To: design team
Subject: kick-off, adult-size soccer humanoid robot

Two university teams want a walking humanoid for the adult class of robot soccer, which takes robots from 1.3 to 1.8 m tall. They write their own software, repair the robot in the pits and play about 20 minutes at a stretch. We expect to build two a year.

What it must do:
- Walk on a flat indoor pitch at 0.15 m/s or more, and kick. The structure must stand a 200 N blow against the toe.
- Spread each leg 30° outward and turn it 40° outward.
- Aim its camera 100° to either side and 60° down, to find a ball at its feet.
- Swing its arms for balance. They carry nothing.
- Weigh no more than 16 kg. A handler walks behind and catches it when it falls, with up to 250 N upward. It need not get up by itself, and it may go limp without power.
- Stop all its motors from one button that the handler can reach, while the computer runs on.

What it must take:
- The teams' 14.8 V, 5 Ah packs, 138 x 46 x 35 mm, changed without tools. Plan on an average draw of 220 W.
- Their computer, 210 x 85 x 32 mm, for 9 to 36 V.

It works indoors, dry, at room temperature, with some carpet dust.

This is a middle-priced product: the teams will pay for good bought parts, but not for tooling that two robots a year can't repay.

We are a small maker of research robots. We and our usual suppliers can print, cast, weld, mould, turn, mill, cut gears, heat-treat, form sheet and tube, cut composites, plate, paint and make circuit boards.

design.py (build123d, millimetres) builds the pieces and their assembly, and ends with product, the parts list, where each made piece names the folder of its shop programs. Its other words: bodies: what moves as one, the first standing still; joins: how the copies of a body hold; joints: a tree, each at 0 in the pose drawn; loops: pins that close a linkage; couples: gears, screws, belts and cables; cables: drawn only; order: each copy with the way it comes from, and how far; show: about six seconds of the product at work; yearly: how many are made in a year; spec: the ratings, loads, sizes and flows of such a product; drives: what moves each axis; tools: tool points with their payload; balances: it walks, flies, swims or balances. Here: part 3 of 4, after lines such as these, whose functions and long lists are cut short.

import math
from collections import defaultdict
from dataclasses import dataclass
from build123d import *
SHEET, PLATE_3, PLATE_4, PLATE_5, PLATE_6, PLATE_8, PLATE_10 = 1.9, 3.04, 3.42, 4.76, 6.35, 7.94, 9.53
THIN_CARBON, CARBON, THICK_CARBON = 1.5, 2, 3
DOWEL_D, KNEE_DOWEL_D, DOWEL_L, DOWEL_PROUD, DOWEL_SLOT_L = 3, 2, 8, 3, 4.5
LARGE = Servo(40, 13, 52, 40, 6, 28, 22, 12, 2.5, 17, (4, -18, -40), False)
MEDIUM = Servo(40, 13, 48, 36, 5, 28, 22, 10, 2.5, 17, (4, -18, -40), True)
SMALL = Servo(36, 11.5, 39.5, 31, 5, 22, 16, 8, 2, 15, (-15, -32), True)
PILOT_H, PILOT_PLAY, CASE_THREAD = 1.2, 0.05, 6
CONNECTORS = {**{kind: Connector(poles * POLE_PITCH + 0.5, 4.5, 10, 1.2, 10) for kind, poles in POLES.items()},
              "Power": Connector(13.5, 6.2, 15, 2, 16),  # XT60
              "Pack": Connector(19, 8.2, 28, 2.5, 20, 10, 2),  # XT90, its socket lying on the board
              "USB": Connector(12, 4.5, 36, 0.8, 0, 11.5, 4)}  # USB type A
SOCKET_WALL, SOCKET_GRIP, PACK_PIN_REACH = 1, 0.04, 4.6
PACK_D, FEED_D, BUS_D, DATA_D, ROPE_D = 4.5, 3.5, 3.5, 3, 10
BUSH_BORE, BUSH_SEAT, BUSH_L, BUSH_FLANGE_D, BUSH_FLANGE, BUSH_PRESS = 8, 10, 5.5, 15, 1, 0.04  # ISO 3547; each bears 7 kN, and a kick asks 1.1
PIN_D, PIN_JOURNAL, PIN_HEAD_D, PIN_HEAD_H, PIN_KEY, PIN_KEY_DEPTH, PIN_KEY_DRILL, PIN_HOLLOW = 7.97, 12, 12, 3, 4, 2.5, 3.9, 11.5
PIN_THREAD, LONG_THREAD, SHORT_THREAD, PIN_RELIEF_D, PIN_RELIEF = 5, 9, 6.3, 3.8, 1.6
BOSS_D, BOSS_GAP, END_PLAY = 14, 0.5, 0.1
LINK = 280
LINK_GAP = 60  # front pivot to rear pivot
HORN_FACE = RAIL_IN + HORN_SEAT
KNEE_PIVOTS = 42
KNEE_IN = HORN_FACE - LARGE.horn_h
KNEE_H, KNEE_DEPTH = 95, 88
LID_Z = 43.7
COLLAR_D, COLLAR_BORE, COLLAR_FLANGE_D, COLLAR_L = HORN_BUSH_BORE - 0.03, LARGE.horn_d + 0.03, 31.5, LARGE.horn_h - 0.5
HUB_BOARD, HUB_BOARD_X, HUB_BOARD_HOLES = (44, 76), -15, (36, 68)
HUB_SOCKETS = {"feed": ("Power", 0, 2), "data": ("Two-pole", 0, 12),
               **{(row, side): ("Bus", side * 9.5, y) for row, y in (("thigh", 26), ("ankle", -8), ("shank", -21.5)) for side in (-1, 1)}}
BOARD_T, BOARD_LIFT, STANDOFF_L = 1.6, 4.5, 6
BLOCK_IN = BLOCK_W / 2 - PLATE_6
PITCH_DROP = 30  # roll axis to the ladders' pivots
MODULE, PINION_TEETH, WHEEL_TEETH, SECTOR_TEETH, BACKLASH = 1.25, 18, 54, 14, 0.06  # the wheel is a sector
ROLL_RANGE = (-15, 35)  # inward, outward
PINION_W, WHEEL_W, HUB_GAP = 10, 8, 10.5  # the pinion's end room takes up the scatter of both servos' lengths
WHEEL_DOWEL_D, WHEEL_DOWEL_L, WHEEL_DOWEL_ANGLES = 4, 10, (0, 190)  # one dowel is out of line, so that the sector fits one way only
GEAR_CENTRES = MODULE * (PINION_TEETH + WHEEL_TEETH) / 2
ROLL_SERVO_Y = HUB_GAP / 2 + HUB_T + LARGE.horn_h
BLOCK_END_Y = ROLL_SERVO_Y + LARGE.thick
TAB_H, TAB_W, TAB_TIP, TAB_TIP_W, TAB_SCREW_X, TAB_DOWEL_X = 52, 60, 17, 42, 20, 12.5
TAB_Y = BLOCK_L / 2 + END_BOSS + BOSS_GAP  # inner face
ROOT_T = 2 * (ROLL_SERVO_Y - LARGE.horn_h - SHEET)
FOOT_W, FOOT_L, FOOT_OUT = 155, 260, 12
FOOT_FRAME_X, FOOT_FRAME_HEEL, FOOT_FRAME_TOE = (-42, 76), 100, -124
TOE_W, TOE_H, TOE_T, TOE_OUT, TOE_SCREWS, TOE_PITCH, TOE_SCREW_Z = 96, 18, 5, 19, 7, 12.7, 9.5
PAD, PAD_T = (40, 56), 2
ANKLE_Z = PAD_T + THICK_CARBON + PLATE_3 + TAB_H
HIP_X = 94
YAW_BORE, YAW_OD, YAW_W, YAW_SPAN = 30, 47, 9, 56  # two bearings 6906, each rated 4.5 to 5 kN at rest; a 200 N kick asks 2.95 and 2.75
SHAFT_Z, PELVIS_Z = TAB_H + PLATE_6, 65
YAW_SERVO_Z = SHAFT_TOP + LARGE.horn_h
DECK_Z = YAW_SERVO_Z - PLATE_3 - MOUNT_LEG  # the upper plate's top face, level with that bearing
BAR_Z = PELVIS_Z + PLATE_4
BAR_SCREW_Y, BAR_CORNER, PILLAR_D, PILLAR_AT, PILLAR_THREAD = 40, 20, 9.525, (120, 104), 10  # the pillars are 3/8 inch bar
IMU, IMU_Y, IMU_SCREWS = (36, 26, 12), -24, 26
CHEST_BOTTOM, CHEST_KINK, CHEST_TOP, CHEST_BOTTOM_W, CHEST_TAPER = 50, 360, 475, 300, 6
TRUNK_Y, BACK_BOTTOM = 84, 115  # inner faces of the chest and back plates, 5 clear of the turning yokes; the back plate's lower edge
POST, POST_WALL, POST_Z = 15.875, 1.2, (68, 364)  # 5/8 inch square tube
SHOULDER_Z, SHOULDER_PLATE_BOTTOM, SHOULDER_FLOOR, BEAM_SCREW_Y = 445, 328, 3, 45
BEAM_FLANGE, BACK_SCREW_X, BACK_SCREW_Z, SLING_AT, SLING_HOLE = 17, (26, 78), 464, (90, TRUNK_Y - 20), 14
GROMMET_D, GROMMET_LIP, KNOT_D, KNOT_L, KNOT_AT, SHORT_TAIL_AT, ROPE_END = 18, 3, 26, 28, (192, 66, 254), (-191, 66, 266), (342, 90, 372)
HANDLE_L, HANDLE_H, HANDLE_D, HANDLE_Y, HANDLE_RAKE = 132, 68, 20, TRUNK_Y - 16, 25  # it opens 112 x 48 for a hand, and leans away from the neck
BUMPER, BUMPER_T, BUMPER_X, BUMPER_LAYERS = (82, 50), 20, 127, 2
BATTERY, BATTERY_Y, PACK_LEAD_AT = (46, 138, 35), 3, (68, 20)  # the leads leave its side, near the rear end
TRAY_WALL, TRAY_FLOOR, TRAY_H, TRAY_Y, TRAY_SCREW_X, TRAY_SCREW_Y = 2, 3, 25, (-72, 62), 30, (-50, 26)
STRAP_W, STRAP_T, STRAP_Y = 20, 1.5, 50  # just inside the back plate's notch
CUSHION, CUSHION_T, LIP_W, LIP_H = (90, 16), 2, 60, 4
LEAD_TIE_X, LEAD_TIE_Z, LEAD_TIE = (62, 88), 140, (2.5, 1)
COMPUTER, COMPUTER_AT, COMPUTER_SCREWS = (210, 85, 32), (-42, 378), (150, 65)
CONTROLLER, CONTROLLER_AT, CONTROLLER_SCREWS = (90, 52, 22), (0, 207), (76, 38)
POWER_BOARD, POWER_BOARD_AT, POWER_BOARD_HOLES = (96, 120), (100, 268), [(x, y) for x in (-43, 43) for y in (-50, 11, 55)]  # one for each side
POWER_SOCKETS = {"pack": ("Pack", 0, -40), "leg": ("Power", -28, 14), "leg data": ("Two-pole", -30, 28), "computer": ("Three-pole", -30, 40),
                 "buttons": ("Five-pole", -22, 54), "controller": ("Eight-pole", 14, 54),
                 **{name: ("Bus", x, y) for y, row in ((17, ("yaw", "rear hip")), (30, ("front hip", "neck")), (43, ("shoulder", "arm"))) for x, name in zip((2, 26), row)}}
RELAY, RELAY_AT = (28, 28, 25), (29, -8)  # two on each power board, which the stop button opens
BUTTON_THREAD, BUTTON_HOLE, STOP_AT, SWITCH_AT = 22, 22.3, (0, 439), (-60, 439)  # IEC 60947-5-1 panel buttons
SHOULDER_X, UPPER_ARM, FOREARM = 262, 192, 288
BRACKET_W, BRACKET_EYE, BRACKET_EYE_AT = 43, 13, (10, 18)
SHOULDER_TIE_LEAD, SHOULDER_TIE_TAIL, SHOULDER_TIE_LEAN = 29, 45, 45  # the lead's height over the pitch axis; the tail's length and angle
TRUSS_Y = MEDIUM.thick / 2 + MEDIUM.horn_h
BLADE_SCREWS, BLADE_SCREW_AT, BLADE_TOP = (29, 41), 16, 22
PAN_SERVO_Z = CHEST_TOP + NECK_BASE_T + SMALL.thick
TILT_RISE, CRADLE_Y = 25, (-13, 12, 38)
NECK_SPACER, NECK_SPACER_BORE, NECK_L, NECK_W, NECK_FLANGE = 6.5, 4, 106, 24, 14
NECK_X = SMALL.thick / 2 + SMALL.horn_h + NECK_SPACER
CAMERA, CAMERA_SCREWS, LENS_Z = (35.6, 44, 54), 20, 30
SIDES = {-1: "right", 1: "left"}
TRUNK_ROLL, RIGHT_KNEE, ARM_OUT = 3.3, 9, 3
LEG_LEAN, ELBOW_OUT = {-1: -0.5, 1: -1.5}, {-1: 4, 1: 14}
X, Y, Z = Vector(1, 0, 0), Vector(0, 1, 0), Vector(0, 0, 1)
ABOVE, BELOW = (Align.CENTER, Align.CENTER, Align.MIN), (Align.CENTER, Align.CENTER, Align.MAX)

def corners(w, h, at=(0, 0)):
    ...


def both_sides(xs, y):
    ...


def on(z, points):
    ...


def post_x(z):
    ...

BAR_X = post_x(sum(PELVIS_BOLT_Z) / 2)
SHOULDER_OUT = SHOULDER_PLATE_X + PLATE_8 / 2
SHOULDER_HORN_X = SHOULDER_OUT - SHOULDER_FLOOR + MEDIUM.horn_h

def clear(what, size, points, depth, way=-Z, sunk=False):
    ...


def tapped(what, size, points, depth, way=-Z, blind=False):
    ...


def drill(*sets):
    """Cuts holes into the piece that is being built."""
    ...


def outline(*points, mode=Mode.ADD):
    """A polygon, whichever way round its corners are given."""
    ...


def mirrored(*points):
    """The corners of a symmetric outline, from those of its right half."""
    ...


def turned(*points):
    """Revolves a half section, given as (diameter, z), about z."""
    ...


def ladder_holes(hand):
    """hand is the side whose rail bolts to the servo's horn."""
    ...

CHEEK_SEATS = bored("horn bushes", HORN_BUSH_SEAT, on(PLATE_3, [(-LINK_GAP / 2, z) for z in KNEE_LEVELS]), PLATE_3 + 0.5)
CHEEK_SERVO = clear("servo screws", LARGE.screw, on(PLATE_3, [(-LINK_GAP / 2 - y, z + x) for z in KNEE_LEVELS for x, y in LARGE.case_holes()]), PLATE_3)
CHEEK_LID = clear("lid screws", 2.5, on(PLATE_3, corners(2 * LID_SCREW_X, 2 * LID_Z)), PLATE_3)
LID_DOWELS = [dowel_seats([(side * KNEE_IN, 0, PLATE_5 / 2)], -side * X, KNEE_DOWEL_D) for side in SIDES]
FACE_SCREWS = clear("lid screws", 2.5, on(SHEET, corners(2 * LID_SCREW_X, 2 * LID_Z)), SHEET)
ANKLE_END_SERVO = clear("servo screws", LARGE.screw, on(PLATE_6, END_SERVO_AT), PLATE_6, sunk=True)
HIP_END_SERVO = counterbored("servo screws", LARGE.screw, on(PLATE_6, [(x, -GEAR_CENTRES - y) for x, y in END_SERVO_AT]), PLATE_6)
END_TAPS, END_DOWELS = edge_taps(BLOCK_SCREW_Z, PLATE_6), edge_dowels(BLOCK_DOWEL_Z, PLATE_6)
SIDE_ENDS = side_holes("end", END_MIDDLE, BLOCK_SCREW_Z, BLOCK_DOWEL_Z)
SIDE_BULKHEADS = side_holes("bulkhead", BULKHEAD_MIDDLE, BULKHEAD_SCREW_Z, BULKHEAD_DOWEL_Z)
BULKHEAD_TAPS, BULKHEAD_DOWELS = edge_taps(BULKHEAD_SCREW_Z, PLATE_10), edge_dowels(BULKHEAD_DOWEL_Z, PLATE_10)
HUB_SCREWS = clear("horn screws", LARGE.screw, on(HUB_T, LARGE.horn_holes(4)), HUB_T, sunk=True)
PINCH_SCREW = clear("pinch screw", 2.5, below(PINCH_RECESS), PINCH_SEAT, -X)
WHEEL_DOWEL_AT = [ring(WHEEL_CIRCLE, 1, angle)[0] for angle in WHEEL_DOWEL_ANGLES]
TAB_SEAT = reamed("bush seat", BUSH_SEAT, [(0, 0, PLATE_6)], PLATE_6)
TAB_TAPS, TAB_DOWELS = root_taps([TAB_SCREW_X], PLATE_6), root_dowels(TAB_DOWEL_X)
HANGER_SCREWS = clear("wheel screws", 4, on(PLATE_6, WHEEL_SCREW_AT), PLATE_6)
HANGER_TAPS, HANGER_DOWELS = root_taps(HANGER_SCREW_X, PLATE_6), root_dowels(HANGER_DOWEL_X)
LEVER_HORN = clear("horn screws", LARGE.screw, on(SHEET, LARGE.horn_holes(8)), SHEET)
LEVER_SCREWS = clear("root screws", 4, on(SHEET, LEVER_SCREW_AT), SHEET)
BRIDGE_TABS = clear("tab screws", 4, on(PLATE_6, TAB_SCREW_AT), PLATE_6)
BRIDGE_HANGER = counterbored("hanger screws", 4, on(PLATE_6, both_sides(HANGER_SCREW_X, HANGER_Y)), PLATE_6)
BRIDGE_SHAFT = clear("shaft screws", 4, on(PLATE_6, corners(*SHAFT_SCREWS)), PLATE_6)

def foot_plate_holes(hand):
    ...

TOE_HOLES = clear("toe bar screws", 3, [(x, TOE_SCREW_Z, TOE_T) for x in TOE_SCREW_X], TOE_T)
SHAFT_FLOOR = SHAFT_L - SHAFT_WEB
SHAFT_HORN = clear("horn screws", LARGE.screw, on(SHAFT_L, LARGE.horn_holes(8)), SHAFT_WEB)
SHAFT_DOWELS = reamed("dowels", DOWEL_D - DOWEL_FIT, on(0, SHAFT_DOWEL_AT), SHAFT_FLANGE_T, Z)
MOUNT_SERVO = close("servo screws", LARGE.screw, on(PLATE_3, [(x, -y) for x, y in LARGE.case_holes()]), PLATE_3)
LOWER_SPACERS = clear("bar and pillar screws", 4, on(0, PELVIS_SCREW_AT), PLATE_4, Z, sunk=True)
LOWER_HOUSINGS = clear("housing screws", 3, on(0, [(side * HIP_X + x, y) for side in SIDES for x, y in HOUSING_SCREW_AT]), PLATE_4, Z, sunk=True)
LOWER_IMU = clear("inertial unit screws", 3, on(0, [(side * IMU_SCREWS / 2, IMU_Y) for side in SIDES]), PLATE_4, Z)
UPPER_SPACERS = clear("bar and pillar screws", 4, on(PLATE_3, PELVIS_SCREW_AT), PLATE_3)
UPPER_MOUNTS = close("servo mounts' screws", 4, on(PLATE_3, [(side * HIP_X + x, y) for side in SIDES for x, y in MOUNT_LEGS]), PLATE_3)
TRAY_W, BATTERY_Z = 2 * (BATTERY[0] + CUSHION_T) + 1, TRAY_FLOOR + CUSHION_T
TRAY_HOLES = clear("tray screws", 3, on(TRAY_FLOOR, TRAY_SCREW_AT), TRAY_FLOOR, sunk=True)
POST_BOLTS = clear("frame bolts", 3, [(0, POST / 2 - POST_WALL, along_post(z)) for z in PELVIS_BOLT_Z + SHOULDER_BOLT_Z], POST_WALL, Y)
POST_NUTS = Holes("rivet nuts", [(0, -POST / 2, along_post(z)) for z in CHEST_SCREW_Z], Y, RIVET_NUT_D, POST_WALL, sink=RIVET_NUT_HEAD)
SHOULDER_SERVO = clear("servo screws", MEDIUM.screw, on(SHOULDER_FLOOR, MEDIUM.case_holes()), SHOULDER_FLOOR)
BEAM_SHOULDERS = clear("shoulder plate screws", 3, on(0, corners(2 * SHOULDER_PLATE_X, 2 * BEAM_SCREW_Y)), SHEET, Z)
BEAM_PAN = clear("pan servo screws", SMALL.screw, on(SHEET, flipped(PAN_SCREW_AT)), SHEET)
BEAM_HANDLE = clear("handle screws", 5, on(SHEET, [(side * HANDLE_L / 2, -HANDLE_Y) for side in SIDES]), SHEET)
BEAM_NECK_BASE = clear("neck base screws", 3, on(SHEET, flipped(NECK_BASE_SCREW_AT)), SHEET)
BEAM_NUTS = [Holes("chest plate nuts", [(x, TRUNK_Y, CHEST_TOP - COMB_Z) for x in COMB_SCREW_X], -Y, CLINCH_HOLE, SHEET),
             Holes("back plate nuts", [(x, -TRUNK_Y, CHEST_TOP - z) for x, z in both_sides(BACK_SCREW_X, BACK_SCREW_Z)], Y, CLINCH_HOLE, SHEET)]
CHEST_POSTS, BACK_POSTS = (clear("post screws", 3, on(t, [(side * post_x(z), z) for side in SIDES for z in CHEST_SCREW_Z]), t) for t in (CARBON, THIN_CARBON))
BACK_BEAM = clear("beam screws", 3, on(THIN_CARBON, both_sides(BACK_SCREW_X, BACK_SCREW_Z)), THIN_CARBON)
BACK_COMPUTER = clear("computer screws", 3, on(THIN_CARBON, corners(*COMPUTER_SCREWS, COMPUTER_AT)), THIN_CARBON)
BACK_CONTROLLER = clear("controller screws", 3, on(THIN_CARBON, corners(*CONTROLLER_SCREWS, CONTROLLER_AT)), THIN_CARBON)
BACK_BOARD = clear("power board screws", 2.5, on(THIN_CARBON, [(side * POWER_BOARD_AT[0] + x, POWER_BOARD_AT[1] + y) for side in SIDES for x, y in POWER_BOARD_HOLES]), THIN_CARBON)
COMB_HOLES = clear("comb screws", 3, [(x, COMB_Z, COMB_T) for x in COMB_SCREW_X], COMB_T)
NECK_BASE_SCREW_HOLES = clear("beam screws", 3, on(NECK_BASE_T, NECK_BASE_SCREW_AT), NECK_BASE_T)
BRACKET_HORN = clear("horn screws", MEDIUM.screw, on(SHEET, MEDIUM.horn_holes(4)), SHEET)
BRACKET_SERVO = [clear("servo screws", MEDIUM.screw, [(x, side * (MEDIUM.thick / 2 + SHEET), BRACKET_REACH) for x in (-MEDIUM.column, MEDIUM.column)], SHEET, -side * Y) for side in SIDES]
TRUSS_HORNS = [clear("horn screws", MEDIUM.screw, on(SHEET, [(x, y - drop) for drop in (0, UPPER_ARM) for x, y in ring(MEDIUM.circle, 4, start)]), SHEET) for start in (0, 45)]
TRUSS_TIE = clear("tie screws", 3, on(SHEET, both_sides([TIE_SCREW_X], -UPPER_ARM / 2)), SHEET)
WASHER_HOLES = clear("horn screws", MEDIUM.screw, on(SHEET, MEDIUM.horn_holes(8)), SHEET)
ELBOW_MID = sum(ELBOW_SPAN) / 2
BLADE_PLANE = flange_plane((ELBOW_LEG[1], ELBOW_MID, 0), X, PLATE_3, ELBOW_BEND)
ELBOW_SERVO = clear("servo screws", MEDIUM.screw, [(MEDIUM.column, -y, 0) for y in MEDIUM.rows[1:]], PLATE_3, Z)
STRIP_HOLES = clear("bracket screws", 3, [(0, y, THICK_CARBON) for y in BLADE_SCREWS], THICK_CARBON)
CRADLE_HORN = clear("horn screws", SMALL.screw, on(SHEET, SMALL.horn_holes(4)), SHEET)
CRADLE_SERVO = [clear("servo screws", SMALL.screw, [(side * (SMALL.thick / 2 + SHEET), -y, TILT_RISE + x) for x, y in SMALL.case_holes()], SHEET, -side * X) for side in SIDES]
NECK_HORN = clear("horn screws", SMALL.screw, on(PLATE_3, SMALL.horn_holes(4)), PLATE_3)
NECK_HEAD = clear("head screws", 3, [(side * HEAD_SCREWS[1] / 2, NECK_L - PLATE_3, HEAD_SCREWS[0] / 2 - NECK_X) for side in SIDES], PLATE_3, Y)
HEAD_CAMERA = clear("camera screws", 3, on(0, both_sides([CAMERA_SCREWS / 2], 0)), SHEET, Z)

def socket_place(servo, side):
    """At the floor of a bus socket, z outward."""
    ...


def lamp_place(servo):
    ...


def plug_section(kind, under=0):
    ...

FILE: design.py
def make_shoulder_tie():
    """Through an eye of the right shoulder bracket, whose cheek stands on y = 0, and round the elbow's lead. x is up, and its uncut tail leans outward."""
    width, t = LEAD_TIE
    near, far = math.sqrt(BRACKET_EYE ** 2 - width ** 2) / 2, SHOULDER_TIE_LEAD - BRACKET_EYE_AT[0] + BUS_D / 2
    with BuildPart() as part:
        with BuildSketch(), Locations(((near + far) / 2, (SHEET - BUS_D) / 2)):
            RectangleRounded(far - near + 2 * t, SHEET + BUS_D + 2 * t, t)
            Rectangle(far - near, SHEET + BUS_D, mode=Mode.SUBTRACT)
        extrude(amount=width / 2, both=True)
        with Locations((far, -BUS_D / 2)):
            Box(4, 2 * width, 2 * width, align=(Align.MIN, Align.CENTER, Align.CENTER))
        with Locations((far + 2, -BUS_D / 2)):
            Box(width, t, SHOULDER_TIE_TAIL, rotation=(0, SHOULDER_TIE_LEAN, 0), align=ABOVE)
    return part.part


def box_threads(points):
    return tapped("base", 3, on(0, points), 6, Z)


def port_place(size, kind, x, side, z):
    """At the floor of a port in a unit's long edge, z outward."""
    return Location(Plane((x, side * (size[1] / 2 - CONNECTORS[kind].depth), z), x_dir=X, z_dir=side * Y))


def cased_unit(size, screws, ports, fins=0):
    """A unit in its own case, screwed on by its underside."""
    with BuildPart() as part:
        with BuildSketch():
            RectangleRounded(size[0], size[1], 4)
        extrude(amount=size[2])
        chamfer(part.edges().group_by(Axis.Z)[-1], 1)
        for kind, *at in ports:
            extrude(port_place(size, kind, *at) * plug_section(kind, SOCKET_GRIP), CONNECTORS[kind].depth, mode=Mode.SUBTRACT)
        if fins:
            with GridLocations(8, 0, fins, 1):
                Box(4, size[1] - 40, 6, mode=Mode.SUBTRACT)
        drill(box_threads(screws))
    return part.part


COMPUTER_PORTS = {"supply": ("Three-pole", 56, -1, 16), "controller": ("USB", 92, 1, 16), "camera": ("USB", 72, 1, 16)}
CONTROLLER_PORTS = {**{side: ("Eight-pole", side * 20, 1, 6) for side in SIDES}, "computer": ("USB", 14, 1, 16), "inertial unit": ("Bus", -14, 1, 16)}  # all away from the packs
IMU_PORT = ("Bus", 0, 1, 6)
IMU_SCREW_AT = both_sides([IMU_SCREWS / 2], 0)


def make_computer():
    return cased_unit(COMPUTER, corners(*COMPUTER_SCREWS), COMPUTER_PORTS.values(), fins=13)


def make_motion_controller():
    return cased_unit(CONTROLLER, corners(*CONTROLLER_SCREWS), CONTROLLER_PORTS.values())


def make_inertial_unit():
    return cased_unit(IMU, IMU_SCREW_AT, [IMU_PORT])


def make_power_relay():
    with BuildPart() as part:
        Box(*RELAY, align=ABOVE)
        chamfer(part.edges().group_by(Axis.Z)[-1], 1)
    return part.part


def make_battery():
    with BuildPart() as part:
        Box(*BATTERY, align=ABOVE)
        fillet(part.edges().filter_by(Axis.Y), 3)
    return part.part


def make_battery_strap():
    """Goes round both packs and the tray, through the upper pelvis plate's notch."""
    half, top = TRAY_W / 2 + TRAY_WALL, BATTERY_Z + BATTERY[2]
    with BuildPart() as part:
        with BuildSketch(Plane.XZ):
            inside = outline(*mirrored((half, 0), (half, TRAY_H), (BATTERY[0], top)))
            offset(amount=STRAP_T)
            add(inside, mode=Mode.SUBTRACT)
        extrude(amount=STRAP_W / 2, both=True)
    return part.part


HANDLE_THREADS = tapped("feet", 5, on(0, both_sides([HANDLE_L / 2], 0)), 10, Z)


def make_handle():
    raked, reach = Plane.XZ.rotated((-HANDLE_RAKE, 0, 0)), (HANDLE_H - HANDLE_D / 2) / math.cos(math.radians(HANDLE_RAKE))
    with BuildPart() as part:
        with BuildLine(raked) as path:
            FilletPolyline((-HANDLE_L / 2, -HANDLE_D), (-HANDLE_L / 2, reach), (HANDLE_L / 2, reach), (HANDLE_L / 2, -HANDLE_D), radius=22)
        with BuildSketch(Plane(path.line @ 0, z_dir=path.line % 0)):
            Circle(HANDLE_D / 2)
        sweep()
        split(bisect_by=Plane.XY)
        drill(HANDLE_THREADS)
    return part.part


BUTTON_L, BUTTON_NUT_H = 34, 5


def panel_button(*knob):
    """The panel's outer face is z = 0, the contacts lie toward +z."""
    with BuildPart() as part:
        turned(*knob, (28, -3), (28, 0), (BUTTON_THREAD, 0), (BUTTON_THREAD, 14), (19, 14), (19, BUTTON_L), (0, BUTTON_L))
    return part.part


def make_stop_button():
    return panel_button((0, -24), (22, -23), (32, -19), (32, -14), (18, -12), (18, -3))


def make_main_switch():
    return panel_button((0, -7), (17, -7), (18, -6), (18, -3))


def make_button_nut():
    with BuildPart() as part:
        with BuildSketch():
            RegularPolygon(13, 6, major_radius=False)
            Circle(BUTTON_THREAD / 2, mode=Mode.SUBTRACT)
        extrude(amount=BUTTON_NUT_H)
    return part.part


CAMERA_THREADS = box_threads(both_sides([CAMERA_SCREWS / 2], 0))


def make_camera():
    with BuildPart() as part:
        Box(*CAMERA, align=ABOVE)
        fillet(part.edges().filter_by(Axis.X), 11)
        with Locations(Plane((0, -CAMERA[1] / 2, LENS_Z), z_dir=-Y)):
            Cylinder(13, 9, align=ABOVE)
            with Locations((0, 0, 7)):
                Cone(7, 11, 2, align=ABOVE, mode=Mode.SUBTRACT)
        drill(CAMERA_THREADS)
    return part.part


def make_grommet():
    with BuildPart() as part:
        turned((ROPE_D + 0.2, -GROMMET_LIP), (GROMMET_D, -GROMMET_LIP), (GROMMET_D, 0), (SLING_HOLE, 0), (SLING_HOLE, SHEET), (GROMMET_D, SHEET),
               (GROMMET_D, SHEET + GROMMET_LIP), (ROPE_D + 0.2, SHEET + GROMMET_LIP))
    return part.part


def make_rope_knot():
    with BuildPart() as part:
        Cylinder(KNOT_D / 2, KNOT_L, align=ABOVE)
        fillet(part.edges().filter_by(GeomType.CIRCLE), ROPE_D)
    return part.part


# ================================================================ where every copy stands, and the order in which it is fitted
# Every screw and pivot pin in a metal thread is set with medium threadlocker; the nuts have nylon inserts.
places, bodies = defaultdict(list), defaultdict(list, trunk=[])
joins, joints, loops, couples, drives, tools, cables = [], [], [], [], [], [], []
SCREW_STANDARD = {"Cap": "ISO4762 M", "Button": "ISO7380 M", "Countersunk": "ISO10642 M", "Tapping": "TAPPING "}
screws = {}


def frame(origin, z, y):
    return Location(Plane(origin, x_dir=y.cross(z), z_dir=z))


def spot(place, *point):
    return (place * Pos(*point)).position if point else place.position


def way(place, direction):
    return spot(place, direction) - place.position


def put(piece, place, body):
    places[piece].append(place)
    bodies[body].append(f"{piece}-{len(places[piece])}")
    return bodies[body][-1]


def first(*copies):
    return {"put": list(copies)}


def step(copies, place, direction=Z, travel=40):
    return {"put": [copies] if isinstance(copies, str) else copies, "from": list(way(place, direction)), "travel": travel}


def group(name, steps, place=None, direction=Z, travel=40):
    """Built aside, then put in as one."""
    return [{"group": name, "steps": steps}, step("@" + name, place, direction, travel) if place else first("@" + name)]


def fasten(head, d, length, place, holes, body, behind=False):
    """A screw in each hole; behind: from the holes' far side."""
    piece = f"{head} screw {SCREW_STANDARD[head][-1].strip()}{d}x{length}"
    screws[piece] = (head, d, length)
    out = holes.way if behind else -holes.way
    mouths = [Vector(point) + holes.way * holes.depth * behind for point in holes.points]
    return step([put(piece, place * Location(Plane(mouth, z_dir=out)), body) for mouth in mouths], place, out, length + 5)


def clinched(sheet, place, sets, body):
    """Presses an M3 clinch nut into the far side of each hole in a sheet's flanges."""
    steps = []
    for holes in sets:
        nuts = [put("Clinch nut M3", place * frame(Vector(point) + holes.way * holes.depth, holes.way, Z), body) for point in holes.points]
        joins.extend([nut, sheet, "press"] for nut in nuts)
        steps.append(step(nuts, place, holes.way, 10))
    return steps


def hinge(name, parent, child, place, axis, span=None, pose=0):
    """span is the whole range; pose is where the joint stands in it."""
    joints.append({"name": name, "type": "hinge", "on": parent, "moves": child, "at": list(place.position), "axis": list(way(place, axis))})
    if span:
        joints[-1]["range"] = [span[0] - pose, span[1] - pose]


def drive(name, servo, stall, rpm, limit=None):
    """All are at the joint; a geared bus servo holds a fifth of its stall torque for good. limit: the torque limit that is set in the servos."""
    drives.append({"joint": name, "by": servo[:2], "rated": stall / 5, "peak": limit or stall, "speed": 6 * rpm, "brake": False})


def servo_at(size, case_place, case_body, horn_place, horn_body):
    copies = [put(f"{size} servo case", case_place, case_body), put(f"{size} servo horn", horn_place, horn_body)]
    if size != "Medium":
        copies.append(put(f"{size} servo lamp", case_place * lamp_place(SERVOS[size]), case_body))
    bus_ports[copies[0]] = [("Bus", case_place * socket_place(SERVOS[size], side), copies[0], case_body) for side in SIDES]
    return copies


SERVOS, bus_ports = {"Large": LARGE, "Medium": MEDIUM, "Small": SMALL}, {}


def mouths(place, holes, lift=0):
    """At each hole's mouth, z outward."""
    return [place * Location(Plane(Vector(point) - holes.way * lift, z_dir=-holes.way)) for point in holes.points]


def prepared(piece, place, body, bushes=(), dowels=(), bush="Pivot bush"):
    """A piece with the bushes and dowels that are pressed into it on the bench. Gives its copy and the bench's steps."""
    copy = put(piece, place, body)
    steps = [first(copy)]
    inserts = [(bush, holes, 0) for holes in bushes] + [(f"Dowel {holes.d:.0f}x{DOWEL_L}", holes, DOWEL_PROUD - DOWEL_L) for holes in dowels]
    for insert, holes, lift in inserts:
        pressed = [put(insert, seat, body) for seat in mouths(place, holes, lift)]
        joins.extend([each, copy, "press"] for each in pressed)
        steps.append(step(pressed, place, -holes.way, 10))
    return copy, steps


def as_one(copy, steps, *way_in):
    return group(copy.replace("-", " "), steps, *way_in)

def pin(piece, seat, body):
    """From outside through a link's bush, until its shoulder stops in the boss's pilot bore. It is tightened to 3 Nm."""
    return step(put(piece, seat * Pos(0, 0, BUSH_FLANGE + END_PLAY), body), seat, Z, PIN_JOURNAL + LONG_THREAD + 4)


def bearing(name, place, inner_body, seat, seat_body):
    rings = [put(f"{name} bearing inner ring", place, inner_body), put(f"{name} bearing outer ring", place, seat_body)]
    joins.append([rings[1], seat, "press"])
    return rings


def block_end_on(piece, block, end, body):
    plate = block * frame((0, end * BLOCK_END_Y, 0), end * Y, Z)
    return plate, as_one(*prepared(piece, plate, body, dowels=END_DOWELS), plate)


def block_side_on(piece, block, side, body, *screws):
    plate = block * frame((side * BLOCK_IN, 0, 0), side * X, Z)
    return [step(put(piece, plate, body), plate), *[fasten("Button", 3, 12, plate, holes, body) for holes in screws]]


def hip_block(body, block, rotor, rotor_body, s):
    """Two servos face each other, each hub in a bearing. The servos' screws are tightened once the sides are on, and so is the pinch screw, from below."""
    servos, halves = {}, {}
    for end in SIDES:
        horn = rotor * frame((0, end * ROLL_SERVO_Y, 0), -end * Y, Z)
        servos[end] = servo_at("Large", block * frame((0, end * ROLL_SERVO_Y, -GEAR_CENTRES), -end * Y, -Z), body, horn, rotor_body)
        hub, wall = horn * Pos(0, 0, LARGE.horn_h), block * frame((0, end * (HUB_GAP / 2 + PLATE_10), 0), -end * Y, Z)
        bulkhead, bench = prepared("Hip bulkhead", wall, body, dowels=BULKHEAD_DOWELS)
        bench.append(step(bearing("Pinion", hub, rotor_body, bulkhead, body), hub, Z, 10))
        plate, end_steps = block_end_on("Hip block end", block, end, body)
        halves[end] = [first(*servos[end]), step(put("Horn hub", hub, rotor_body), hub), fasten("Countersunk", 2.5, 8, hub, HUB_SCREWS, rotor_body),
                       *as_one(bulkhead, bench, wall, Z, 20), *end_steps, fasten("Button", 2.5, 10, plate, HIP_END_SERVO[1], body)]
    gear = rotor * frame((0, -s * PINION_W / 2, 0), s * Y, Z)
    pinion = put("Roll pinion", gear, rotor_body)
    joins.extend([pinion, f"Horn hub-{len(places['Horn hub']) - k}", "clamp"] for k in (0, 1))
    sides = [each for side in SIDES for each in block_side_on("Hip block side", block, side, body, SIDE_ENDS[0], SIDE_BULKHEADS[0])]
    pinch = fasten("Cap", 2.5, 10, gear, PINCH_SCREW, rotor_body)
    return servos, pinion, [*halves[-1], step(pinion, block, Y, 25), *group(f"{body}'s rear half", halves[1], block, Y, 25), pinch, *sides]


def ankle_block(body, block, foot, foot_body):
    """Two servos face each other on the roll axis, each with a lever on its horn. Gives the levers' places too."""
    servos, halves, levers = {}, [], []
    for end in SIDES:
        horn = foot * frame((0, end * ROLL_SERVO_Y, 0), -end * Y, -Z)
        servos[end] = servo_at("Large", block * frame((0, end * ROLL_SERVO_Y, 0), -end * Y, Z), body, horn, foot_body)
        levers.append(horn * Pos(0, 0, LARGE.horn_h))
        plate, end_steps = block_end_on("Ankle block end", block, end, body)
        halves += group(f"{body}'s {'front' if end < 0 else 'rear'} half",
                        [first(*servos[end]), step(put("Ankle lever", levers[-1], foot_body), horn), fasten("Button", 2.5, 6, levers[-1], LEVER_HORN, foot_body),
                         *end_steps, fasten("Countersunk", 2.5, 10, plate, ANKLE_END_SERVO, body)], block, X, 20)
    under = block * frame((-BLOCK_IN, 0, 0), -X, Z)
    return servos, levers, [first(put("Ankle block side", under, body)), *halves, fasten("Button", 3, 12, under, SIDE_ENDS[0], body),
                            *block_side_on("Ankle block side", block, 1, body, SIDE_ENDS[0])]


def tab_places(yoke):
    """Both tabs of a yoke whose root lies toward +z."""
    return [yoke * frame((0, end * TAB_Y, 0), end * Y, Z) for end in SIDES]


def tabs(yoke, body):
    return [each for place in tab_places(yoke) for each in as_one(*prepared("Yoke tab", place, body, [TAB_SEAT], [TAB_DOWELS]), yoke, -Z)]


def roll_pins(yoke, block_body):
    return [pin("Short pin", mouths(place, TAB_SEAT)[0], block_body) for place in tab_places(yoke)]


def socket_on(board, kind, x, y):
    """The foot of a socket, z toward its mouth."""
    if kind == "Pack":
        return board * frame((x, y - PACK_PIN_REACH, BOARD_T + SOCKET_WALL + CONNECTORS[kind].thick / 2), -Y, Z)
    return board * Pos(x, y, BOARD_T)


def circuit_on(piece, board, sockets, body, relays=()):
    """Gives a board's sockets as (kind, place of the plug, copy, body), and its steps."""
    copy, ports = put(piece, board, body), {}
    for name, (kind, x, y) in sockets.items():
        foot = socket_on(board, kind, x, y)
        ports[name] = kind, foot * Pos(0, 0, CONNECTORS[kind].height - CONNECTORS[kind].depth), put(f"{kind} socket", foot, body), body
    soldered = [*[port[2] for port in ports.values()], *[put("Power relay", board * Pos(x, y, BOARD_T), body) for x, y in relays]]
    joins.extend([each, copy, "solder"] for each in soldered)
    return ports, as_one(copy, [first(copy), step(soldered, board, Z, 10)], board, Z, 20)


# ---------------------------------------------------------------- the stance: both soles flat on the floor
def leg_length(bend):
    return 2 * PITCH_DROP + KNEE_PIVOTS + 2 * LINK * math.cos(math.radians(bend))


HIP_DROP = HIP_X * math.sin(math.radians(TRUNK_ROLL))
HIP_Z = ANKLE_Z + leg_length(RIGHT_KNEE) * math.cos(math.radians(LEG_LEAN[-1])) - HIP_DROP
LEFT_LEG = (HIP_Z - HIP_DROP - ANKLE_Z) / math.cos(math.radians(LEG_LEAN[1]))
KNEE_BEND = {-1: RIGHT_KNEE, 1: math.degrees(math.acos((LEFT_LEG - leg_length(90)) / (2 * LINK)))}
TRUNK = Pos(0, 0, HIP_Z) * Rot(0, TRUNK_ROLL, 0)
BACK = TRUNK * frame((0, TRUNK_Y + THIN_CARBON, 0), -Y, Z)


@dataclass
class Limb:
    """What the harness needs to know of a leg, an arm or the neck."""
    steps: list
    frames: dict
    servos: dict
    ports: dict = None


def leg(s):
    side, bend, roll = SIDES[s], KNEE_BEND[s], LEG_LEAN[s] - TRUNK_ROLL
    yoke_b, hip_b, pinion_b, knee_b, ankle_b, foot_b = (f"{side} {link}" for link in ("yoke", "hip block", "pinion", "knee", "ankle block", "foot"))
    link_b = {(1, 1): f"{side} thigh", (1, -1): f"{side} rear thigh", (-1, 1): f"{side} shank", (-1, -1): f"{side} rear shank"}
    yoke = TRUNK * Pos(s * HIP_X, 0, 0)
    hip = yoke * Rot(0, roll, 0)
    knee = hip * Pos(0, -LINK * math.sin(math.radians(bend)), -leg_length(bend) / 2)
    ankle = hip * Pos(0, 0, -leg_length(bend)) * Rot(0, 180, 0)
    foot = Pos(ankle.position)
    frames, servos, blocks = {"yoke": yoke, "hip": hip, "knee": knee, "ankle": ankle}, {}, {1: hip_b, -1: ankle_b}

    # Knee: level is +1 for the thigh and -1 for the shank; front is +1 for the outer servos, which turn the front ladders.
    halves, ladder_steps, far_pins = {}, [], {1: [], -1: []}
    for front in (1, -1):
        out = s * front
        cheek = knee * frame((out * KNEE_IN, 0, 0), out * X, s * Z)
        _, halves[front] = prepared("Knee cheek", cheek, knee_b, [CHEEK_SEATS], bush="Horn bush")
        for level in (1, -1):
            axis = knee * Pos(0, -front * LINK_GAP / 2, level * KNEE_PIVOTS / 2)
            swung = axis * Rot(-level * bend, 0, 0)
            body, hand = link_b[level, front], s * level
            link, holes = swung * frame((0, 0, 0), level * Z, front * Y), ladder_holes(hand)
            servos[level, front] = servo_at("Large", axis * frame((out * KNEE_IN, 0, 0), out * X, -front * Y), knee_b, swung * frame((out * KNEE_IN, 0, 0), out * X, Z), body)
            collar = put("Horn collar", swung * frame((out * (HORN_FACE - COLLAR_L), 0, 0), out * X, Z), body)
            joins.append([collar, servos[level, front][1], "glue"])
            halves[front] += [step(servos[level, front], cheek, -Z, 20), step(collar, cheek, Z, 10)]
            seats = holes["idler rail seats"], holes["horn rail seat"]
            copy, bench = prepared(f"{'Front' if front > 0 else 'Rear'} ladder {'A' if hand > 0 else 'B'}", link, body, seats)
            knee_seat, *far_seats = [seat for each in seats for seat in mouths(link, each)]
            built, fitted = as_one(copy, bench)
            ladder_steps += [built, {**fitted, "path": [list(way(knee, out * X * (PILOT_H + 0.1))), list(way(knee, -front * Y * 90))]},
                             fasten("Button", 2.5, 10, link, holes["horn"], body), pin("Long pin", knee_seat, knee_b)]
            far_pins[level] += [pin("Long pin", seat, blocks[level]) for seat in far_seats]
            if front > 0:
                frames[level], frames["ladder", level] = link, copy
        halves[front].append(fasten("Button", 2.5, 8, cheek, CHEEK_SERVO, knee_b))
        frames["cheek", front] = cheek
    lids = [each for level in (1, -1) for each in as_one(*prepared("Knee lid", knee * Pos(0, 0, level * LID_Z - PLATE_5 / 2), knee_b, dowels=LID_DOWELS), knee, -s * X, 20)]
    face, back = knee * frame((0, -KNEE_DEPTH / 2, 0), -Y, Z), knee * frame((0, KNEE_DEPTH / 2, 0), Y, Z)
    face = face if s > 0 else face * frame((0, 0, SHEET), -Z, Y)
    back = back if s < 0 else back * frame((0, 0, SHEET), -Z, Y)
    board, board_holes = knee * frame((s * HUB_BOARD_X, KNEE_DEPTH / 2 + STANDOFF_L, 0), Y, Z), clear("standoffs", 2.5, on(BOARD_T, corners(*HUB_BOARD_HOLES)), BOARD_T)
    back_copy, standoffs = put("Knee back", back, knee_b), [put("Standoff", board * Pos(x, y, -STANDOFF_L), knee_b) for x, y, _ in board_holes.points]
    joins.extend([standoff, back_copy, "press"] for standoff in standoffs)
    hub_ports, board_steps = circuit_on("Knee hub board", board, HUB_SOCKETS, knee_b)
    knee_steps = [*halves[1], *lids, fasten("Button", 2.5, 8, frames["cheek", 1], CHEEK_LID, knee_b),
                  *group(f"{side} knee's inner half", halves[-1], knee, -s * X, 60), fasten("Button", 2.5, 8, frames["cheek", -1], CHEEK_LID, knee_b),
                  step(put("Knee face", face, knee_b), knee, -Y), fasten("Button", 2.5, 6, face, FACE_SCREWS, knee_b, s < 0),
                  *group(f"{side} knee's back", [first(back_copy), step(standoffs, knee, -Y, 10)], knee, Y), fasten("Button", 2.5, 6, back, FACE_SCREWS, knee_b, s > 0),
                  *board_steps, fasten("Button", 2.5, 6, board, board_holes, knee_b)]

    # Hip and ankle blocks
    ratio = WHEEL_TEETH / PINION_TEETH
    rotor = hip * Pos(0, 0, -GEAR_CENTRES) * Rot(0, ratio * (roll + s * sum(ROLL_RANGE) / 2), 0)  # its slit points down in the middle of the range
    servos["hip"], pinion, hip_steps = hip_block(hip_b, hip, rotor, pinion_b, s)
    servos["ankle"], levers, ankle_steps = ankle_block(ankle_b, ankle, foot, foot_b)

    # Foot. A key reaches the levers' screws through the tabs' windows.
    sole, top, upside_down = foot * Pos(0, 0, PAD_T - ANKLE_Z), foot * Pos(0, 0, -TAB_H - PLATE_3), foot * Rot(0, 180, 0)
    plate, holes = put(f"{side.title()} foot plate", sole, foot_b), foot_plate_holes(s)
    toe = top * frame((s * TOE_OUT, FOOT_FRAME_TOE, 0), -Y, Z)
    pads = [put("Sole pad", sole * Pos(x, y, -PAD_T), foot_b) for x, y in corners(FOOT_W - PAD[0], FOOT_L - PAD[1], (s * FOOT_OUT, 0))]
    joins.extend([pad, plate, "glue"] for pad in pads)
    foot_steps = [first(plate), step(put(f"{side.title()} foot frame", top, foot_b), foot), fasten("Countersunk", 2.5, 6, sole, holes["frame"], foot_b),
                  *tabs(upside_down, foot_b), step(put("Ankle root", foot * frame((0, -ROOT_T / 2, 0), Y, -Z), foot_b), foot), fasten("Countersunk", 4, 16, sole, holes["uprights"], foot_b),
                  step(put("Toe bar", toe, foot_b), toe), fasten("Button", 3, 8, toe, TOE_HOLES, foot_b), step(pads, foot, -Z, 10)]

    # Yoke. Both are alike; the left one is turned half round, so that each hanger's higher ear points outward.
    bridge, hanger = yoke * frame((0, 0, TAB_H), Z, -s * Y), yoke * frame((0, -s * WHEEL_W / 2, 0), -s * Y, Z)
    _, hanger_steps = prepared("Wheel hanger", hanger, yoke_b, dowels=[HANGER_DOWELS])
    wheel = put("Roll wheel", hanger * Pos(0, 0, -WHEEL_W), yoke_b)
    dowels = [put(f"Dowel {WHEEL_DOWEL_D}x{WHEEL_DOWEL_L}", hanger * Pos(x, y, PLATE_6 - WHEEL_DOWEL_L), yoke_b) for x, y in WHEEL_DOWEL_AT]
    joins.extend([each, wheel, "press"] for each in dowels)
    yoke_steps = [*hanger_steps, step(wheel, hanger, -Z), step(dowels, hanger, Z, 15), fasten("Button", 4, 12, hanger, HANGER_SCREWS, yoke_b),
                  step(put("Yoke bridge", bridge, yoke_b), yoke), fasten("Button", 4, 12, bridge, BRIDGE_HANGER[1], yoke_b),
                  *tabs(yoke, yoke_b), fasten("Cap", 4, 16, bridge, BRIDGE_TABS, yoke_b)]

    # The yoke goes onto the yaw shaft, and the whole leg into the yoke.
    leg_steps = [*group(knee_b, knee_steps), *ladder_steps, *group(hip_b, hip_steps, hip, Z, 90), *far_pins[1], *group(ankle_b, ankle_steps, hip, -Z, 90), *far_pins[-1],
                 *group(foot_b, foot_steps, foot, -Z, 90), *roll_pins(upside_down, ankle_b), *[fasten("Button", 4, 8, lever, LEVER_SCREWS, foot_b, True) for lever in levers]]
    steps = [*group(yoke_b, yoke_steps, yoke, -Z), fasten("Cap", 4, 12, bridge, BRIDGE_SHAFT, yoke_b, True), *group(f"{side} leg", leg_steps, hip, -Z, 90), *roll_pins(yoke, hip_b)]

    hinge(f"{side} hip yaw", "trunk", yoke_b, yoke, -s * Z, (-45, 45))
    hinge(f"{side} hip roll", yoke_b, hip_b, hip, -s * Y, ROLL_RANGE, -s * roll)
    hinge(f"{side} roll pinion", hip_b, pinion_b, rotor, -s * Y)
    couples.append({"follows": f"{side} roll pinion", "drive": f"{side} hip roll", "ratio": ratio, "between": [pinion, wheel]})
    hinge(f"{side} hip pivot", hip_b, link_b[1, 1], hip * Pos(0, -LINK_GAP / 2, -PITCH_DROP), X)
    hinge(f"{side} thigh", link_b[1, 1], knee_b, knee * Pos(0, -LINK_GAP / 2, KNEE_PIVOTS / 2), X, (-20, 65), bend)
    hinge(f"{side} rear thigh", knee_b, link_b[1, -1], knee * Pos(0, LINK_GAP / 2, KNEE_PIVOTS / 2), X)
    hinge(f"{side} shank", knee_b, link_b[-1, 1], knee * Pos(0, -LINK_GAP / 2, -KNEE_PIVOTS / 2), -X, (-65, 20), -bend)
    hinge(f"{side} rear shank", knee_b, link_b[-1, -1], knee * Pos(0, LINK_GAP / 2, -KNEE_PIVOTS / 2), X)
    hinge(f"{side} ankle pivot", link_b[-1, 1], ankle_b, ankle * Pos(0, -LINK_GAP / 2, -PITCH_DROP), X)
    hinge(f"{side} ankle roll", ankle_b, foot_b, foot, -s * Y, (-30, 30), s * LEG_LEAN[s])
    for level, block, body in ((1, hip, hip_b), (-1, ankle, ankle_b)):
        loops.append({"between": [link_b[level, -1], body], "at": list(spot(block, 0, LINK_GAP / 2, -PITCH_DROP)), "axis": list(way(hip, X))})
    # It walks with its links nearly upright, at 9 +- 5 degrees: steps of 0.1 m, two a second, give 0.2 m/s. At 13.7 kg one leg then asks up to 8.5 Nm of thigh
    # and shank and 12.7 Nm of the hip's roll; over a whole stride that is 4 and 9 Nm, root mean square. A kick or a crouch takes more, for a second or two.
    # Each of these four axes has two 10 Nm servos, as master and slave. The rating is the pair's, but only the master is named
    # The roll pair loses an eighth in gears and sharing, and is held to 35 Nm, which puts 0.55 kN on each pinion bearing, rated 0.95.
    drive(f"{side} hip roll", servos["hip"][-1], 20 * ratio * 7 / 8, 50 / ratio, limit=35)
    drive(f"{side} thigh", servos[1, 1], 20, 50)
    drive(f"{side} shank", servos[-1, 1], 20, 50)
    drive(f"{side} ankle roll", servos["ankle"][-1], 20, 50)
    return Limb(steps, frames, servos, hub_ports)


def arm(s):
    side = SIDES[s]
    shoulder_b, upper_b, fore_b = (f"{side} {link}" for link in ("shoulder", "upper arm", "forearm"))
    plate = TRUNK * frame((s * SHOULDER_OUT, 0, SHOULDER_Z), -s * X, Z)
    pitch = TRUNK * frame((s * (SHOULDER_OUT - SHOULDER_FLOOR), 0, SHOULDER_Z), s * X, Z)
    bracket = TRUNK * frame((s * SHOULDER_HORN_X, 0, SHOULDER_Z), s * X, Y)
    shoulder = TRUNK * Pos(s * SHOULDER_X, 0, SHOULDER_Z)
    upper = shoulder * Rot(0, -s * ARM_OUT, 0)
    elbow = upper * Pos(0, 0, -UPPER_ARM)
    fore = elbow * Rot(0, -s * ELBOW_OUT[s], 0)
    facing = frame((0, -MEDIUM.thick / 2, 0), -Y, Z)
    servos = {"pitch": servo_at("Medium", pitch, "trunk", pitch, shoulder_b),
              "roll": servo_at("Medium", shoulder * frame((0, -MEDIUM.thick / 2, 0), -Y, s * X), shoulder_b, upper * facing, upper_b),
              "elbow": servo_at("Medium", fore * facing, fore_b, elbow * facing, upper_b)}
    plate_steps = [first(put("Shoulder plate", plate, "trunk")), step(servos["pitch"], plate, Z, 20), fasten("Button", 2.5, 8, plate, SHOULDER_SERVO, "trunk", True)]
    angle = fore * frame((0, s * (MEDIUM.thick / 2 + PLATE_3), 0), -s * Y, -Z)
    strip = angle * frame(BLADE_PLANE.from_local_coords((ELBOW_MID, BLADE_SCREW_AT)), -BLADE_PLANE.z_dir, Y)
    strip_copy = put("Forearm strip", strip, fore_b)
    fore_steps = [first(*servos["elbow"]), step(put("Elbow bracket", angle, fore_b), angle, -Z), fasten("Button", 2.5, 8, angle, ELBOW_SERVO, fore_b),
                  step(strip_copy, strip), fasten("Button", 3, 6, strip, STRIP_HOLES, fore_b)]
    front, rear = (upper * frame((0, end * TRUSS_Y, 0), end * Y, Z) for end in SIDES)
    washers = [front * Pos(0, -drop, SHEET) for drop in (0, UPPER_ARM)]
    arm_steps = [first(put("Arm truss", rear, upper_b)), step(servos["roll"], rear, -Z, 20), *group(fore_b, fore_steps, rear, -Z, 60),
                 fasten("Button", 2.5, 6, rear, TRUSS_HORNS[1], upper_b),
                 step(put("Arm tie", upper * Pos(0, 0, -(UPPER_ARM + PLATE_10) / 2), upper_b), rear, -Z, 20), fasten("Button", 3, 8, rear, TRUSS_TIE, upper_b),
                 step(put("Arm truss", front, upper_b), front), fasten("Button", 3, 8, front, TRUSS_TIE, upper_b),
                 step([put("Horn washer", washer, upper_b) for washer in washers], front, Z, 10), *[fasten("Button", 2.5, 8, washer, WASHER_HOLES, upper_b) for washer in washers]]
    bracket_copy = put("Shoulder bracket", bracket, shoulder_b)
    steps = [step(bracket_copy, bracket), fasten("Button", 2.5, 6, bracket, BRACKET_HORN, shoulder_b),
             *group(f"{side} arm", arm_steps, TRUNK, s * X, 60), *[fasten("Button", 2.5, 6, bracket, holes, shoulder_b) for holes in BRACKET_SERVO]]
    hinge(f"{side} shoulder pitch", "trunk", shoulder_b, shoulder, -X, (-120, 120))
    hinge(f"{side} shoulder roll", shoulder_b, upper_b, shoulder, -s * Y, (0, 90), ARM_OUT)
    hinge(f"{side} elbow", upper_b, fore_b, elbow, s * Y, (-20, 120), -ELBOW_OUT[s])
    for axis, key in (("shoulder pitch", "pitch"), ("shoulder roll", "roll"), ("elbow", "elbow")):
        drive(f"{side} {axis}", servos[key], 6, 60)
    tools.append({"on": strip_copy, "at": list(spot(strip, 0, FOREARM, 0)), "payload_kg": 0})
    return Limb(steps, {"shoulder": shoulder, "upper": upper, "fore": fore, "bracket": (bracket_copy, bracket), "plate steps": plate_steps}, servos)


def neck():
    """The shoulder beam with all that stands on it."""
    beam, base = TRUNK * frame((0, 0, CHEST_TOP), -Z, -Y), TRUNK * Pos(0, 0, CHEST_TOP)
    pan = TRUNK * frame((0, 0, PAN_SERVO_Z), Z, -Y)
    cradle = TRUNK * Pos(0, 0, PAN_SERVO_Z + SMALL.horn_h)
    tilt = cradle * Pos(0, 0, TILT_RISE)
    case, head = tilt * frame((SMALL.thick / 2, 0, 0), X, -Y), tilt * Pos(0, 0, NECK_L)
    servos = {"pan": servo_at("Small", pan, "trunk", pan, "neck"), "tilt": servo_at("Small", case, "neck", case, "head")}
    head_steps, cover_screws = [first(*servos["tilt"])], []
    for side in SIDES:
        spacer = tilt * frame((side * (NECK_X - NECK_SPACER), 0, 0), side * X, Z)
        plate = spacer * Pos(0, 0, NECK_SPACER)
        head_steps += [step(put("Neck spacer", spacer, "head"), spacer, Z, 15), step(put("Neck arm", plate, "head"), plate), fasten("Cap", 2, 14, plate, NECK_HORN, "head")]
        cover_screws.append(fasten("Tapping", 2.9, 13, plate, NECK_HEAD, "head"))
    top = head * Pos(0, 0, SHEET)
    camera = [first(put("Head cradle", head, "head")), step(put("Camera", top, "head"), head), fasten("Button", 3, 6, head, HEAD_CAMERA, "head")]
    head_steps += [*group("camera", camera, head), step([put("Head cover", top * Rot(0, 0, turn), "head") for turn in (0, 180)], head, Z, 70), *cover_screws]
    beam_copy = put("Shoulder beam", beam, "trunk")
    steps = [first(beam_copy), *clinched(beam_copy, beam, BEAM_NUTS, "trunk"), step([put("Grommet", beam * Pos(side * SLING_AT[0], -SLING_AT[1], 0), "trunk") for side in SIDES], base, Z, 12),
             step(put("Neck base", base, "trunk"), base), fasten("Button", 3, 16, base, NECK_BASE_SCREW_HOLES, "trunk"),
             step([put("Nut M3", beam * Pos(*point), "trunk") for point in BEAM_NECK_BASE.points], beam, Z, 10),
             step(servos["pan"], base), fasten("Cap", 2, 16, beam, BEAM_PAN, "trunk"),
             step(put("Handle", base * Pos(0, HANDLE_Y, 0), "trunk"), base), fasten("Button", 5, 10, beam, BEAM_HANDLE, "trunk"),
             step(put("Neck cradle", cradle, "neck"), base), fasten("Cap", 2, 6, cradle, CRADLE_HORN, "neck"),
             *group("head", head_steps, base, Z, 60), *[fasten("Cap", 2, 6, cradle, holes, "neck") for holes in CRADLE_SERVO]]
    hinge("neck pan", "trunk", "neck", cradle, Z, (-120, 120))
    hinge("neck tilt", "neck", "head", tilt, X, (-20, 75))
    drive("neck pan", servos["pan"], 2.5, 120)
    drive("neck tilt", servos["tilt"], 2.5, 120)
    return Limb(steps, {"beam": beam, "cradle": cradle, "head": head}, servos)


LEGS, ARMS, NECK = {s: leg(s) for s in SIDES}, {s: arm(s) for s in SIDES}, neck()


def pelvis():
    lower, upper = TRUNK * Pos(0, 0, PELVIS_Z), TRUNK * Pos(0, 0, DECK_Z - PLATE_3)
    steps, shafts, horn_screws, upper_steps = [first(put("Lower pelvis plate", lower, "trunk"))], [], [], [first(put("Upper pelvis plate", upper, "trunk"))]
    for s, side in SIDES.items():
        yoke_b, axis, shaft = f"{side} yoke", lower * Pos(s * HIP_X, 0, 0), TRUNK * Pos(s * HIP_X, 0, SHAFT_Z)
        housing, clip = put("Yaw housing", axis, "trunk"), put("Circlip", shaft * Pos(0, 0, SHAFT_FLOOR), yoke_b)
        low, high = (bearing("Yaw", axis * Pos(0, 0, z), yoke_b, housing, "trunk") for z in (0, YAW_SPAN))
        shaft_copy, shaft_steps = prepared("Yaw shaft", shaft, yoke_b, dowels=[SHAFT_DOWELS])
        joins.append([clip, shaft_copy, "snap"])
        steps += [*as_one(housing, [first(housing), step(low, TRUNK, -Z, 15), step(high, TRUNK, Z, 20)], TRUNK),
                  step(put("Pelvis bar", TRUNK * frame((s * (BAR_X - PLATE_8 / 2), 0, BAR_Z), s * X, Z), "trunk"), TRUNK)]
        horn_screws.append(fasten("Cap", 2.5, 8, shaft, SHAFT_HORN, yoke_b, True))
        shafts += [*as_one(shaft_copy, shaft_steps, TRUNK, -Z, 85), step(clip, TRUNK, Z, 15)]
        case = TRUNK * frame((s * HIP_X, 0, YAW_SERVO_Z), -Z, -Y)
        LEGS[s].servos["yaw"] = servo_at("Large", case, "trunk", case, yoke_b)
        mount = TRUNK * Pos(s * HIP_X, 0, YAW_SERVO_Z - PLATE_3)
        mount_steps = [first(put("Yaw servo mount", mount, "trunk")), step(LEGS[s].servos["yaw"], TRUNK, Z, 25), fasten("Button", 2.5, 8, mount, MOUNT_SERVO, "trunk", True)]
        upper_steps += group(f"{side} yaw drive", mount_steps, TRUNK, Z, 25)
        drive(f"{side} hip yaw", LEGS[s].servos["yaw"], 10, 50)
    tray = TRUNK * Pos(0, 0, DECK_Z)
    upper_steps += [fasten("Button", 4, 12, upper, UPPER_MOUNTS, "trunk", True), step(put("Battery tray", tray, "trunk"), TRUNK), fasten("Countersunk", 3, 6, tray, TRAY_HOLES, "trunk")]
    wall_z = TRAY_H - CUSHION[1] / 2 - 1
    for place in [*[Pos(0, y, TRAY_FLOOR) for y in TRAY_SCREW_Y], frame((0, TRAY_Y[0] + TRAY_WALL, wall_z), Y, Z), *[frame((s * TRAY_W / 2, 0, wall_z), -s * X, Z) for s in SIDES]]:
        cushion = put("Battery cushion", tray * place, "trunk")
        joins.append([cushion, "Battery tray-1", "glue"])
        upper_steps.append(step(cushion, TRUNK))
    return [*steps, step([put("Pelvis pillar", TRUNK * Pos(x, y, BAR_Z), "trunk") for x, y in corners(*PILLAR_AT)], TRUNK),
            fasten("Countersunk", 3, 8, lower, LOWER_HOUSINGS, "trunk"), fasten("Countersunk", 4, 12, lower, LOWER_SPACERS, "trunk"),
            step(put("Inertial unit", TRUNK * Pos(0, IMU_Y, BAR_Z), "trunk"), TRUNK), fasten("Button", 3, 8, lower, LOWER_IMU, "trunk"),
            *shafts, *group("upper pelvis", upper_steps, TRUNK), fasten("Button", 4, 12, upper, UPPER_SPACERS, "trunk"),
            *horn_screws, *LEGS[-1].steps, *LEGS[1].steps]


def trunk_frame():
    steps, shoulder_bolts = [], []
    for s in SIDES:
        for end in SIDES:
            post = TRUNK * Pos(s * post_x(CHEST_BOTTOM), end * (TRUNK_Y - POST / 2), CHEST_BOTTOM) * Rot(0, s * CHEST_TAPER, 0) * Rot(0, 0, 90 + 90 * end)
            low, high = (clear("frame bolts", 3, points, POST_WALL, Y) for points in (POST_BOLTS.points[:2], POST_BOLTS.points[2:]))
            copy, nuts = put("Trunk post", post, "trunk"), [put("Rivet nut", post * frame(point, Y, Z), "trunk") for point in POST_NUTS.points]
            joins.extend([nut, copy, "crimp"] for nut in nuts)
            steps += [step(copy, TRUNK, end * Y), step(nuts, TRUNK, end * Y, 12), fasten("Cap", 3, 10, post, low, "trunk")]
            shoulder_bolts.append(fasten("Cap", 3, 10, post, high, "trunk"))
    for s, side in SIDES.items():
        steps += group(f"{side} shoulder plate", ARMS[s].frames["plate steps"], TRUNK, s * X, 70)
    return [*steps, *shoulder_bolts, *group("shoulder beam", NECK.steps, TRUNK), fasten("Cap", 3, 10, NECK.frames["beam"], BEAM_SHOULDERS, "trunk")]


POWER_BOARDS = {s: BACK * Pos(s * POWER_BOARD_AT[0], POWER_BOARD_AT[1], THIN_CARBON + BOARD_LIFT) for s in SIDES}
POWER_PORTS = {}

def back_plate():
    spacers, nuts = ([put(piece, board * Pos(x, y, z), "trunk") for board in POWER_BOARDS.values() for x, y in POWER_BOARD_HOLES] for piece, z in (("Board spacer", -BOARD_LIFT), ("Nut M2.5", BOARD_T)))
    steps = [first(put("Back plate", BACK, "trunk")), step(spacers, BACK, Z, 10)]
    for s, board in POWER_BOARDS.items():
        POWER_PORTS[s], board_steps = circuit_on("Power board", board, POWER_SOCKETS, "trunk", both_sides(RELAY_AT[:1], RELAY_AT[1]))
        steps += board_steps
        for layer in range(BUMPER_LAYERS):
            bumper = put("Back bumper", BACK * frame((s * BUMPER_X, CHEST_TOP - layer * BUMPER_T, 0), -Y, -Z), "trunk")
            joins.append([bumper, "Back plate-1", "glue"])
            steps.append(step(bumper, BACK, -Z))
    steps += [fasten("Button", 2.5, 12, BACK, BACK_BOARD, "trunk", True), step(nuts, BACK, Z, 10)]
    for piece, at, holes in (("Computer", COMPUTER_AT, BACK_COMPUTER), ("Motion controller", CONTROLLER_AT, BACK_CONTROLLER)):
        steps += [step(put(piece, BACK * Pos(*at, THIN_CARBON), "trunk"), BACK), fasten("Button", 3, 6, BACK, holes, "trunk", True)]
    for piece, at in (("Stop button", STOP_AT), ("Main switch", SWITCH_AT)):
        steps += [step(put(piece, BACK * Pos(*at), "trunk"), BACK, -Z), step(put("Button nut", BACK * Pos(*at, THIN_CARBON), "trunk"), BACK)]
    return [*group("back plate", steps, TRUNK, Y, 60), *[fasten("Button", 3, length, BACK, holes, "trunk", True) for length, holes in ((10, BACK_POSTS), (6, BACK_BEAM))]]


def batteries():
    packs = [put("Battery", TRUNK * Pos(s * BATTERY[0] / 2, BATTERY_Y, DECK_Z + BATTERY_Z), "trunk") for s in SIDES]
    strap = put("Battery strap", TRUNK * Pos(0, STRAP_Y, DECK_Z), "trunk")
    joins.extend([strap, copy, "tie"] for copy in (*packs, "Battery tray-1"))  # the strap closes by hook and loop
    return [*[{"put": [pack], "path": [list(way(TRUNK, move)) for move in ((LIP_H + 0.5) * Z, 160 * Y)]} for pack in packs], {"put": [strap], "in_place": "wound"}]


def chest():
    plate = TRUNK * frame((0, -TRUNK_Y, 0), -Y, Z)
    comb = plate * Pos(0, 0, CARBON)
    return [step(put("Chest plate", plate, "trunk"), plate), fasten("Button", 3, 10, plate, CHEST_POSTS, "trunk"),
            step(put("Edge comb", comb, "trunk"), plate), fasten("Button", 3, 10, comb, COMB_HOLES, "trunk")]


order = [*pelvis(), *trunk_frame(), *ARMS[-1].steps, *ARMS[1].steps, *back_plate(), *batteries()]


# ================================================================ harness; its ways behind the plates
RED, DARK, GREY, ROPE, FRAYED = "#c4352b rubber", "black rubber", "#3b3b40 rubber", "#3f2747 fabric", "#4b4766 fabric"
plug_steps, ties = [], []


def via(body, place, *points):
    return [(body, spot(place, *point)) for point in points]


def in_trunk(*points):
    return via("trunk", TRUNK, *points)


def plugged(port, rise, *aside):
    """Puts a plug into a port, and gives the lead's way straight out of it. aside: the plug's further moves on its way out, if any."""
    kind, place, host, body = port
    copy, length, depth = put(f"{kind} plug", place, body), CONNECTORS[kind].length, CONNECTORS[kind].depth
    joins.append([copy, host, "press"])
    plug_steps.append({"put": [copy], "path": [list(move) for move in (way(place, Z * (depth + 1)), *aside)]} if aside else step(copy, place, Z, depth + 4))
    return via(body, place, (0, 0, length), (0, 0, length + rise))


def lead(d, finish, *ways, shift=Vector()):
    """A cable along a polygon whose corners are rounded as far as the straights allow. The last way is given from its plug outward."""
    stations = [(body, point + shift) for each in (*ways[:-1], ways[-1][::-1]) for body, point in each]
    runs = [b[1] - a[1] for a, b in zip(stations, stations[1:])]
    slopes = [0, *[math.tan(math.radians(a.get_angle(b)) / 2) for a, b in zip(runs, runs[1:])], 0]
    radii = [run.length / max(a + b, 1e-6) for run, a, b in zip(runs, slopes, slopes[1:])]
    through = [(*stations[0], runs[0])]
    for k, (body, corner) in enumerate(stations[1:-1], 1):
        reach = min(radii[k - 1], radii[k], 40 * d) * slopes[k]
        for run, along in ((runs[k - 1], -reach), (runs[k], reach)):
            point = corner + run.normalized() * along
            if (point - through[-1][1]).length > 1 and (point - stations[-1][1]).length > 1:
                through.append((body, point, run))
    through.append((*stations[-1], runs[-1]))
    cables.append({"d": d, "finish": finish, "through": [[body, list(point), list(run.normalized())] for body, point, run in through]})


def pair(d, apart, *ways):
    """A red and a black wire side by side."""
    for side, finish in ((1, RED), (-1, DARK)):
        lead(d, finish, *ways, shift=way(TRUNK, apart) * side * 0.52 * d)


def unit_port(piece, place, size, port):
    return port[0], place * port_place(size, *port), f"{piece}-1", "trunk"
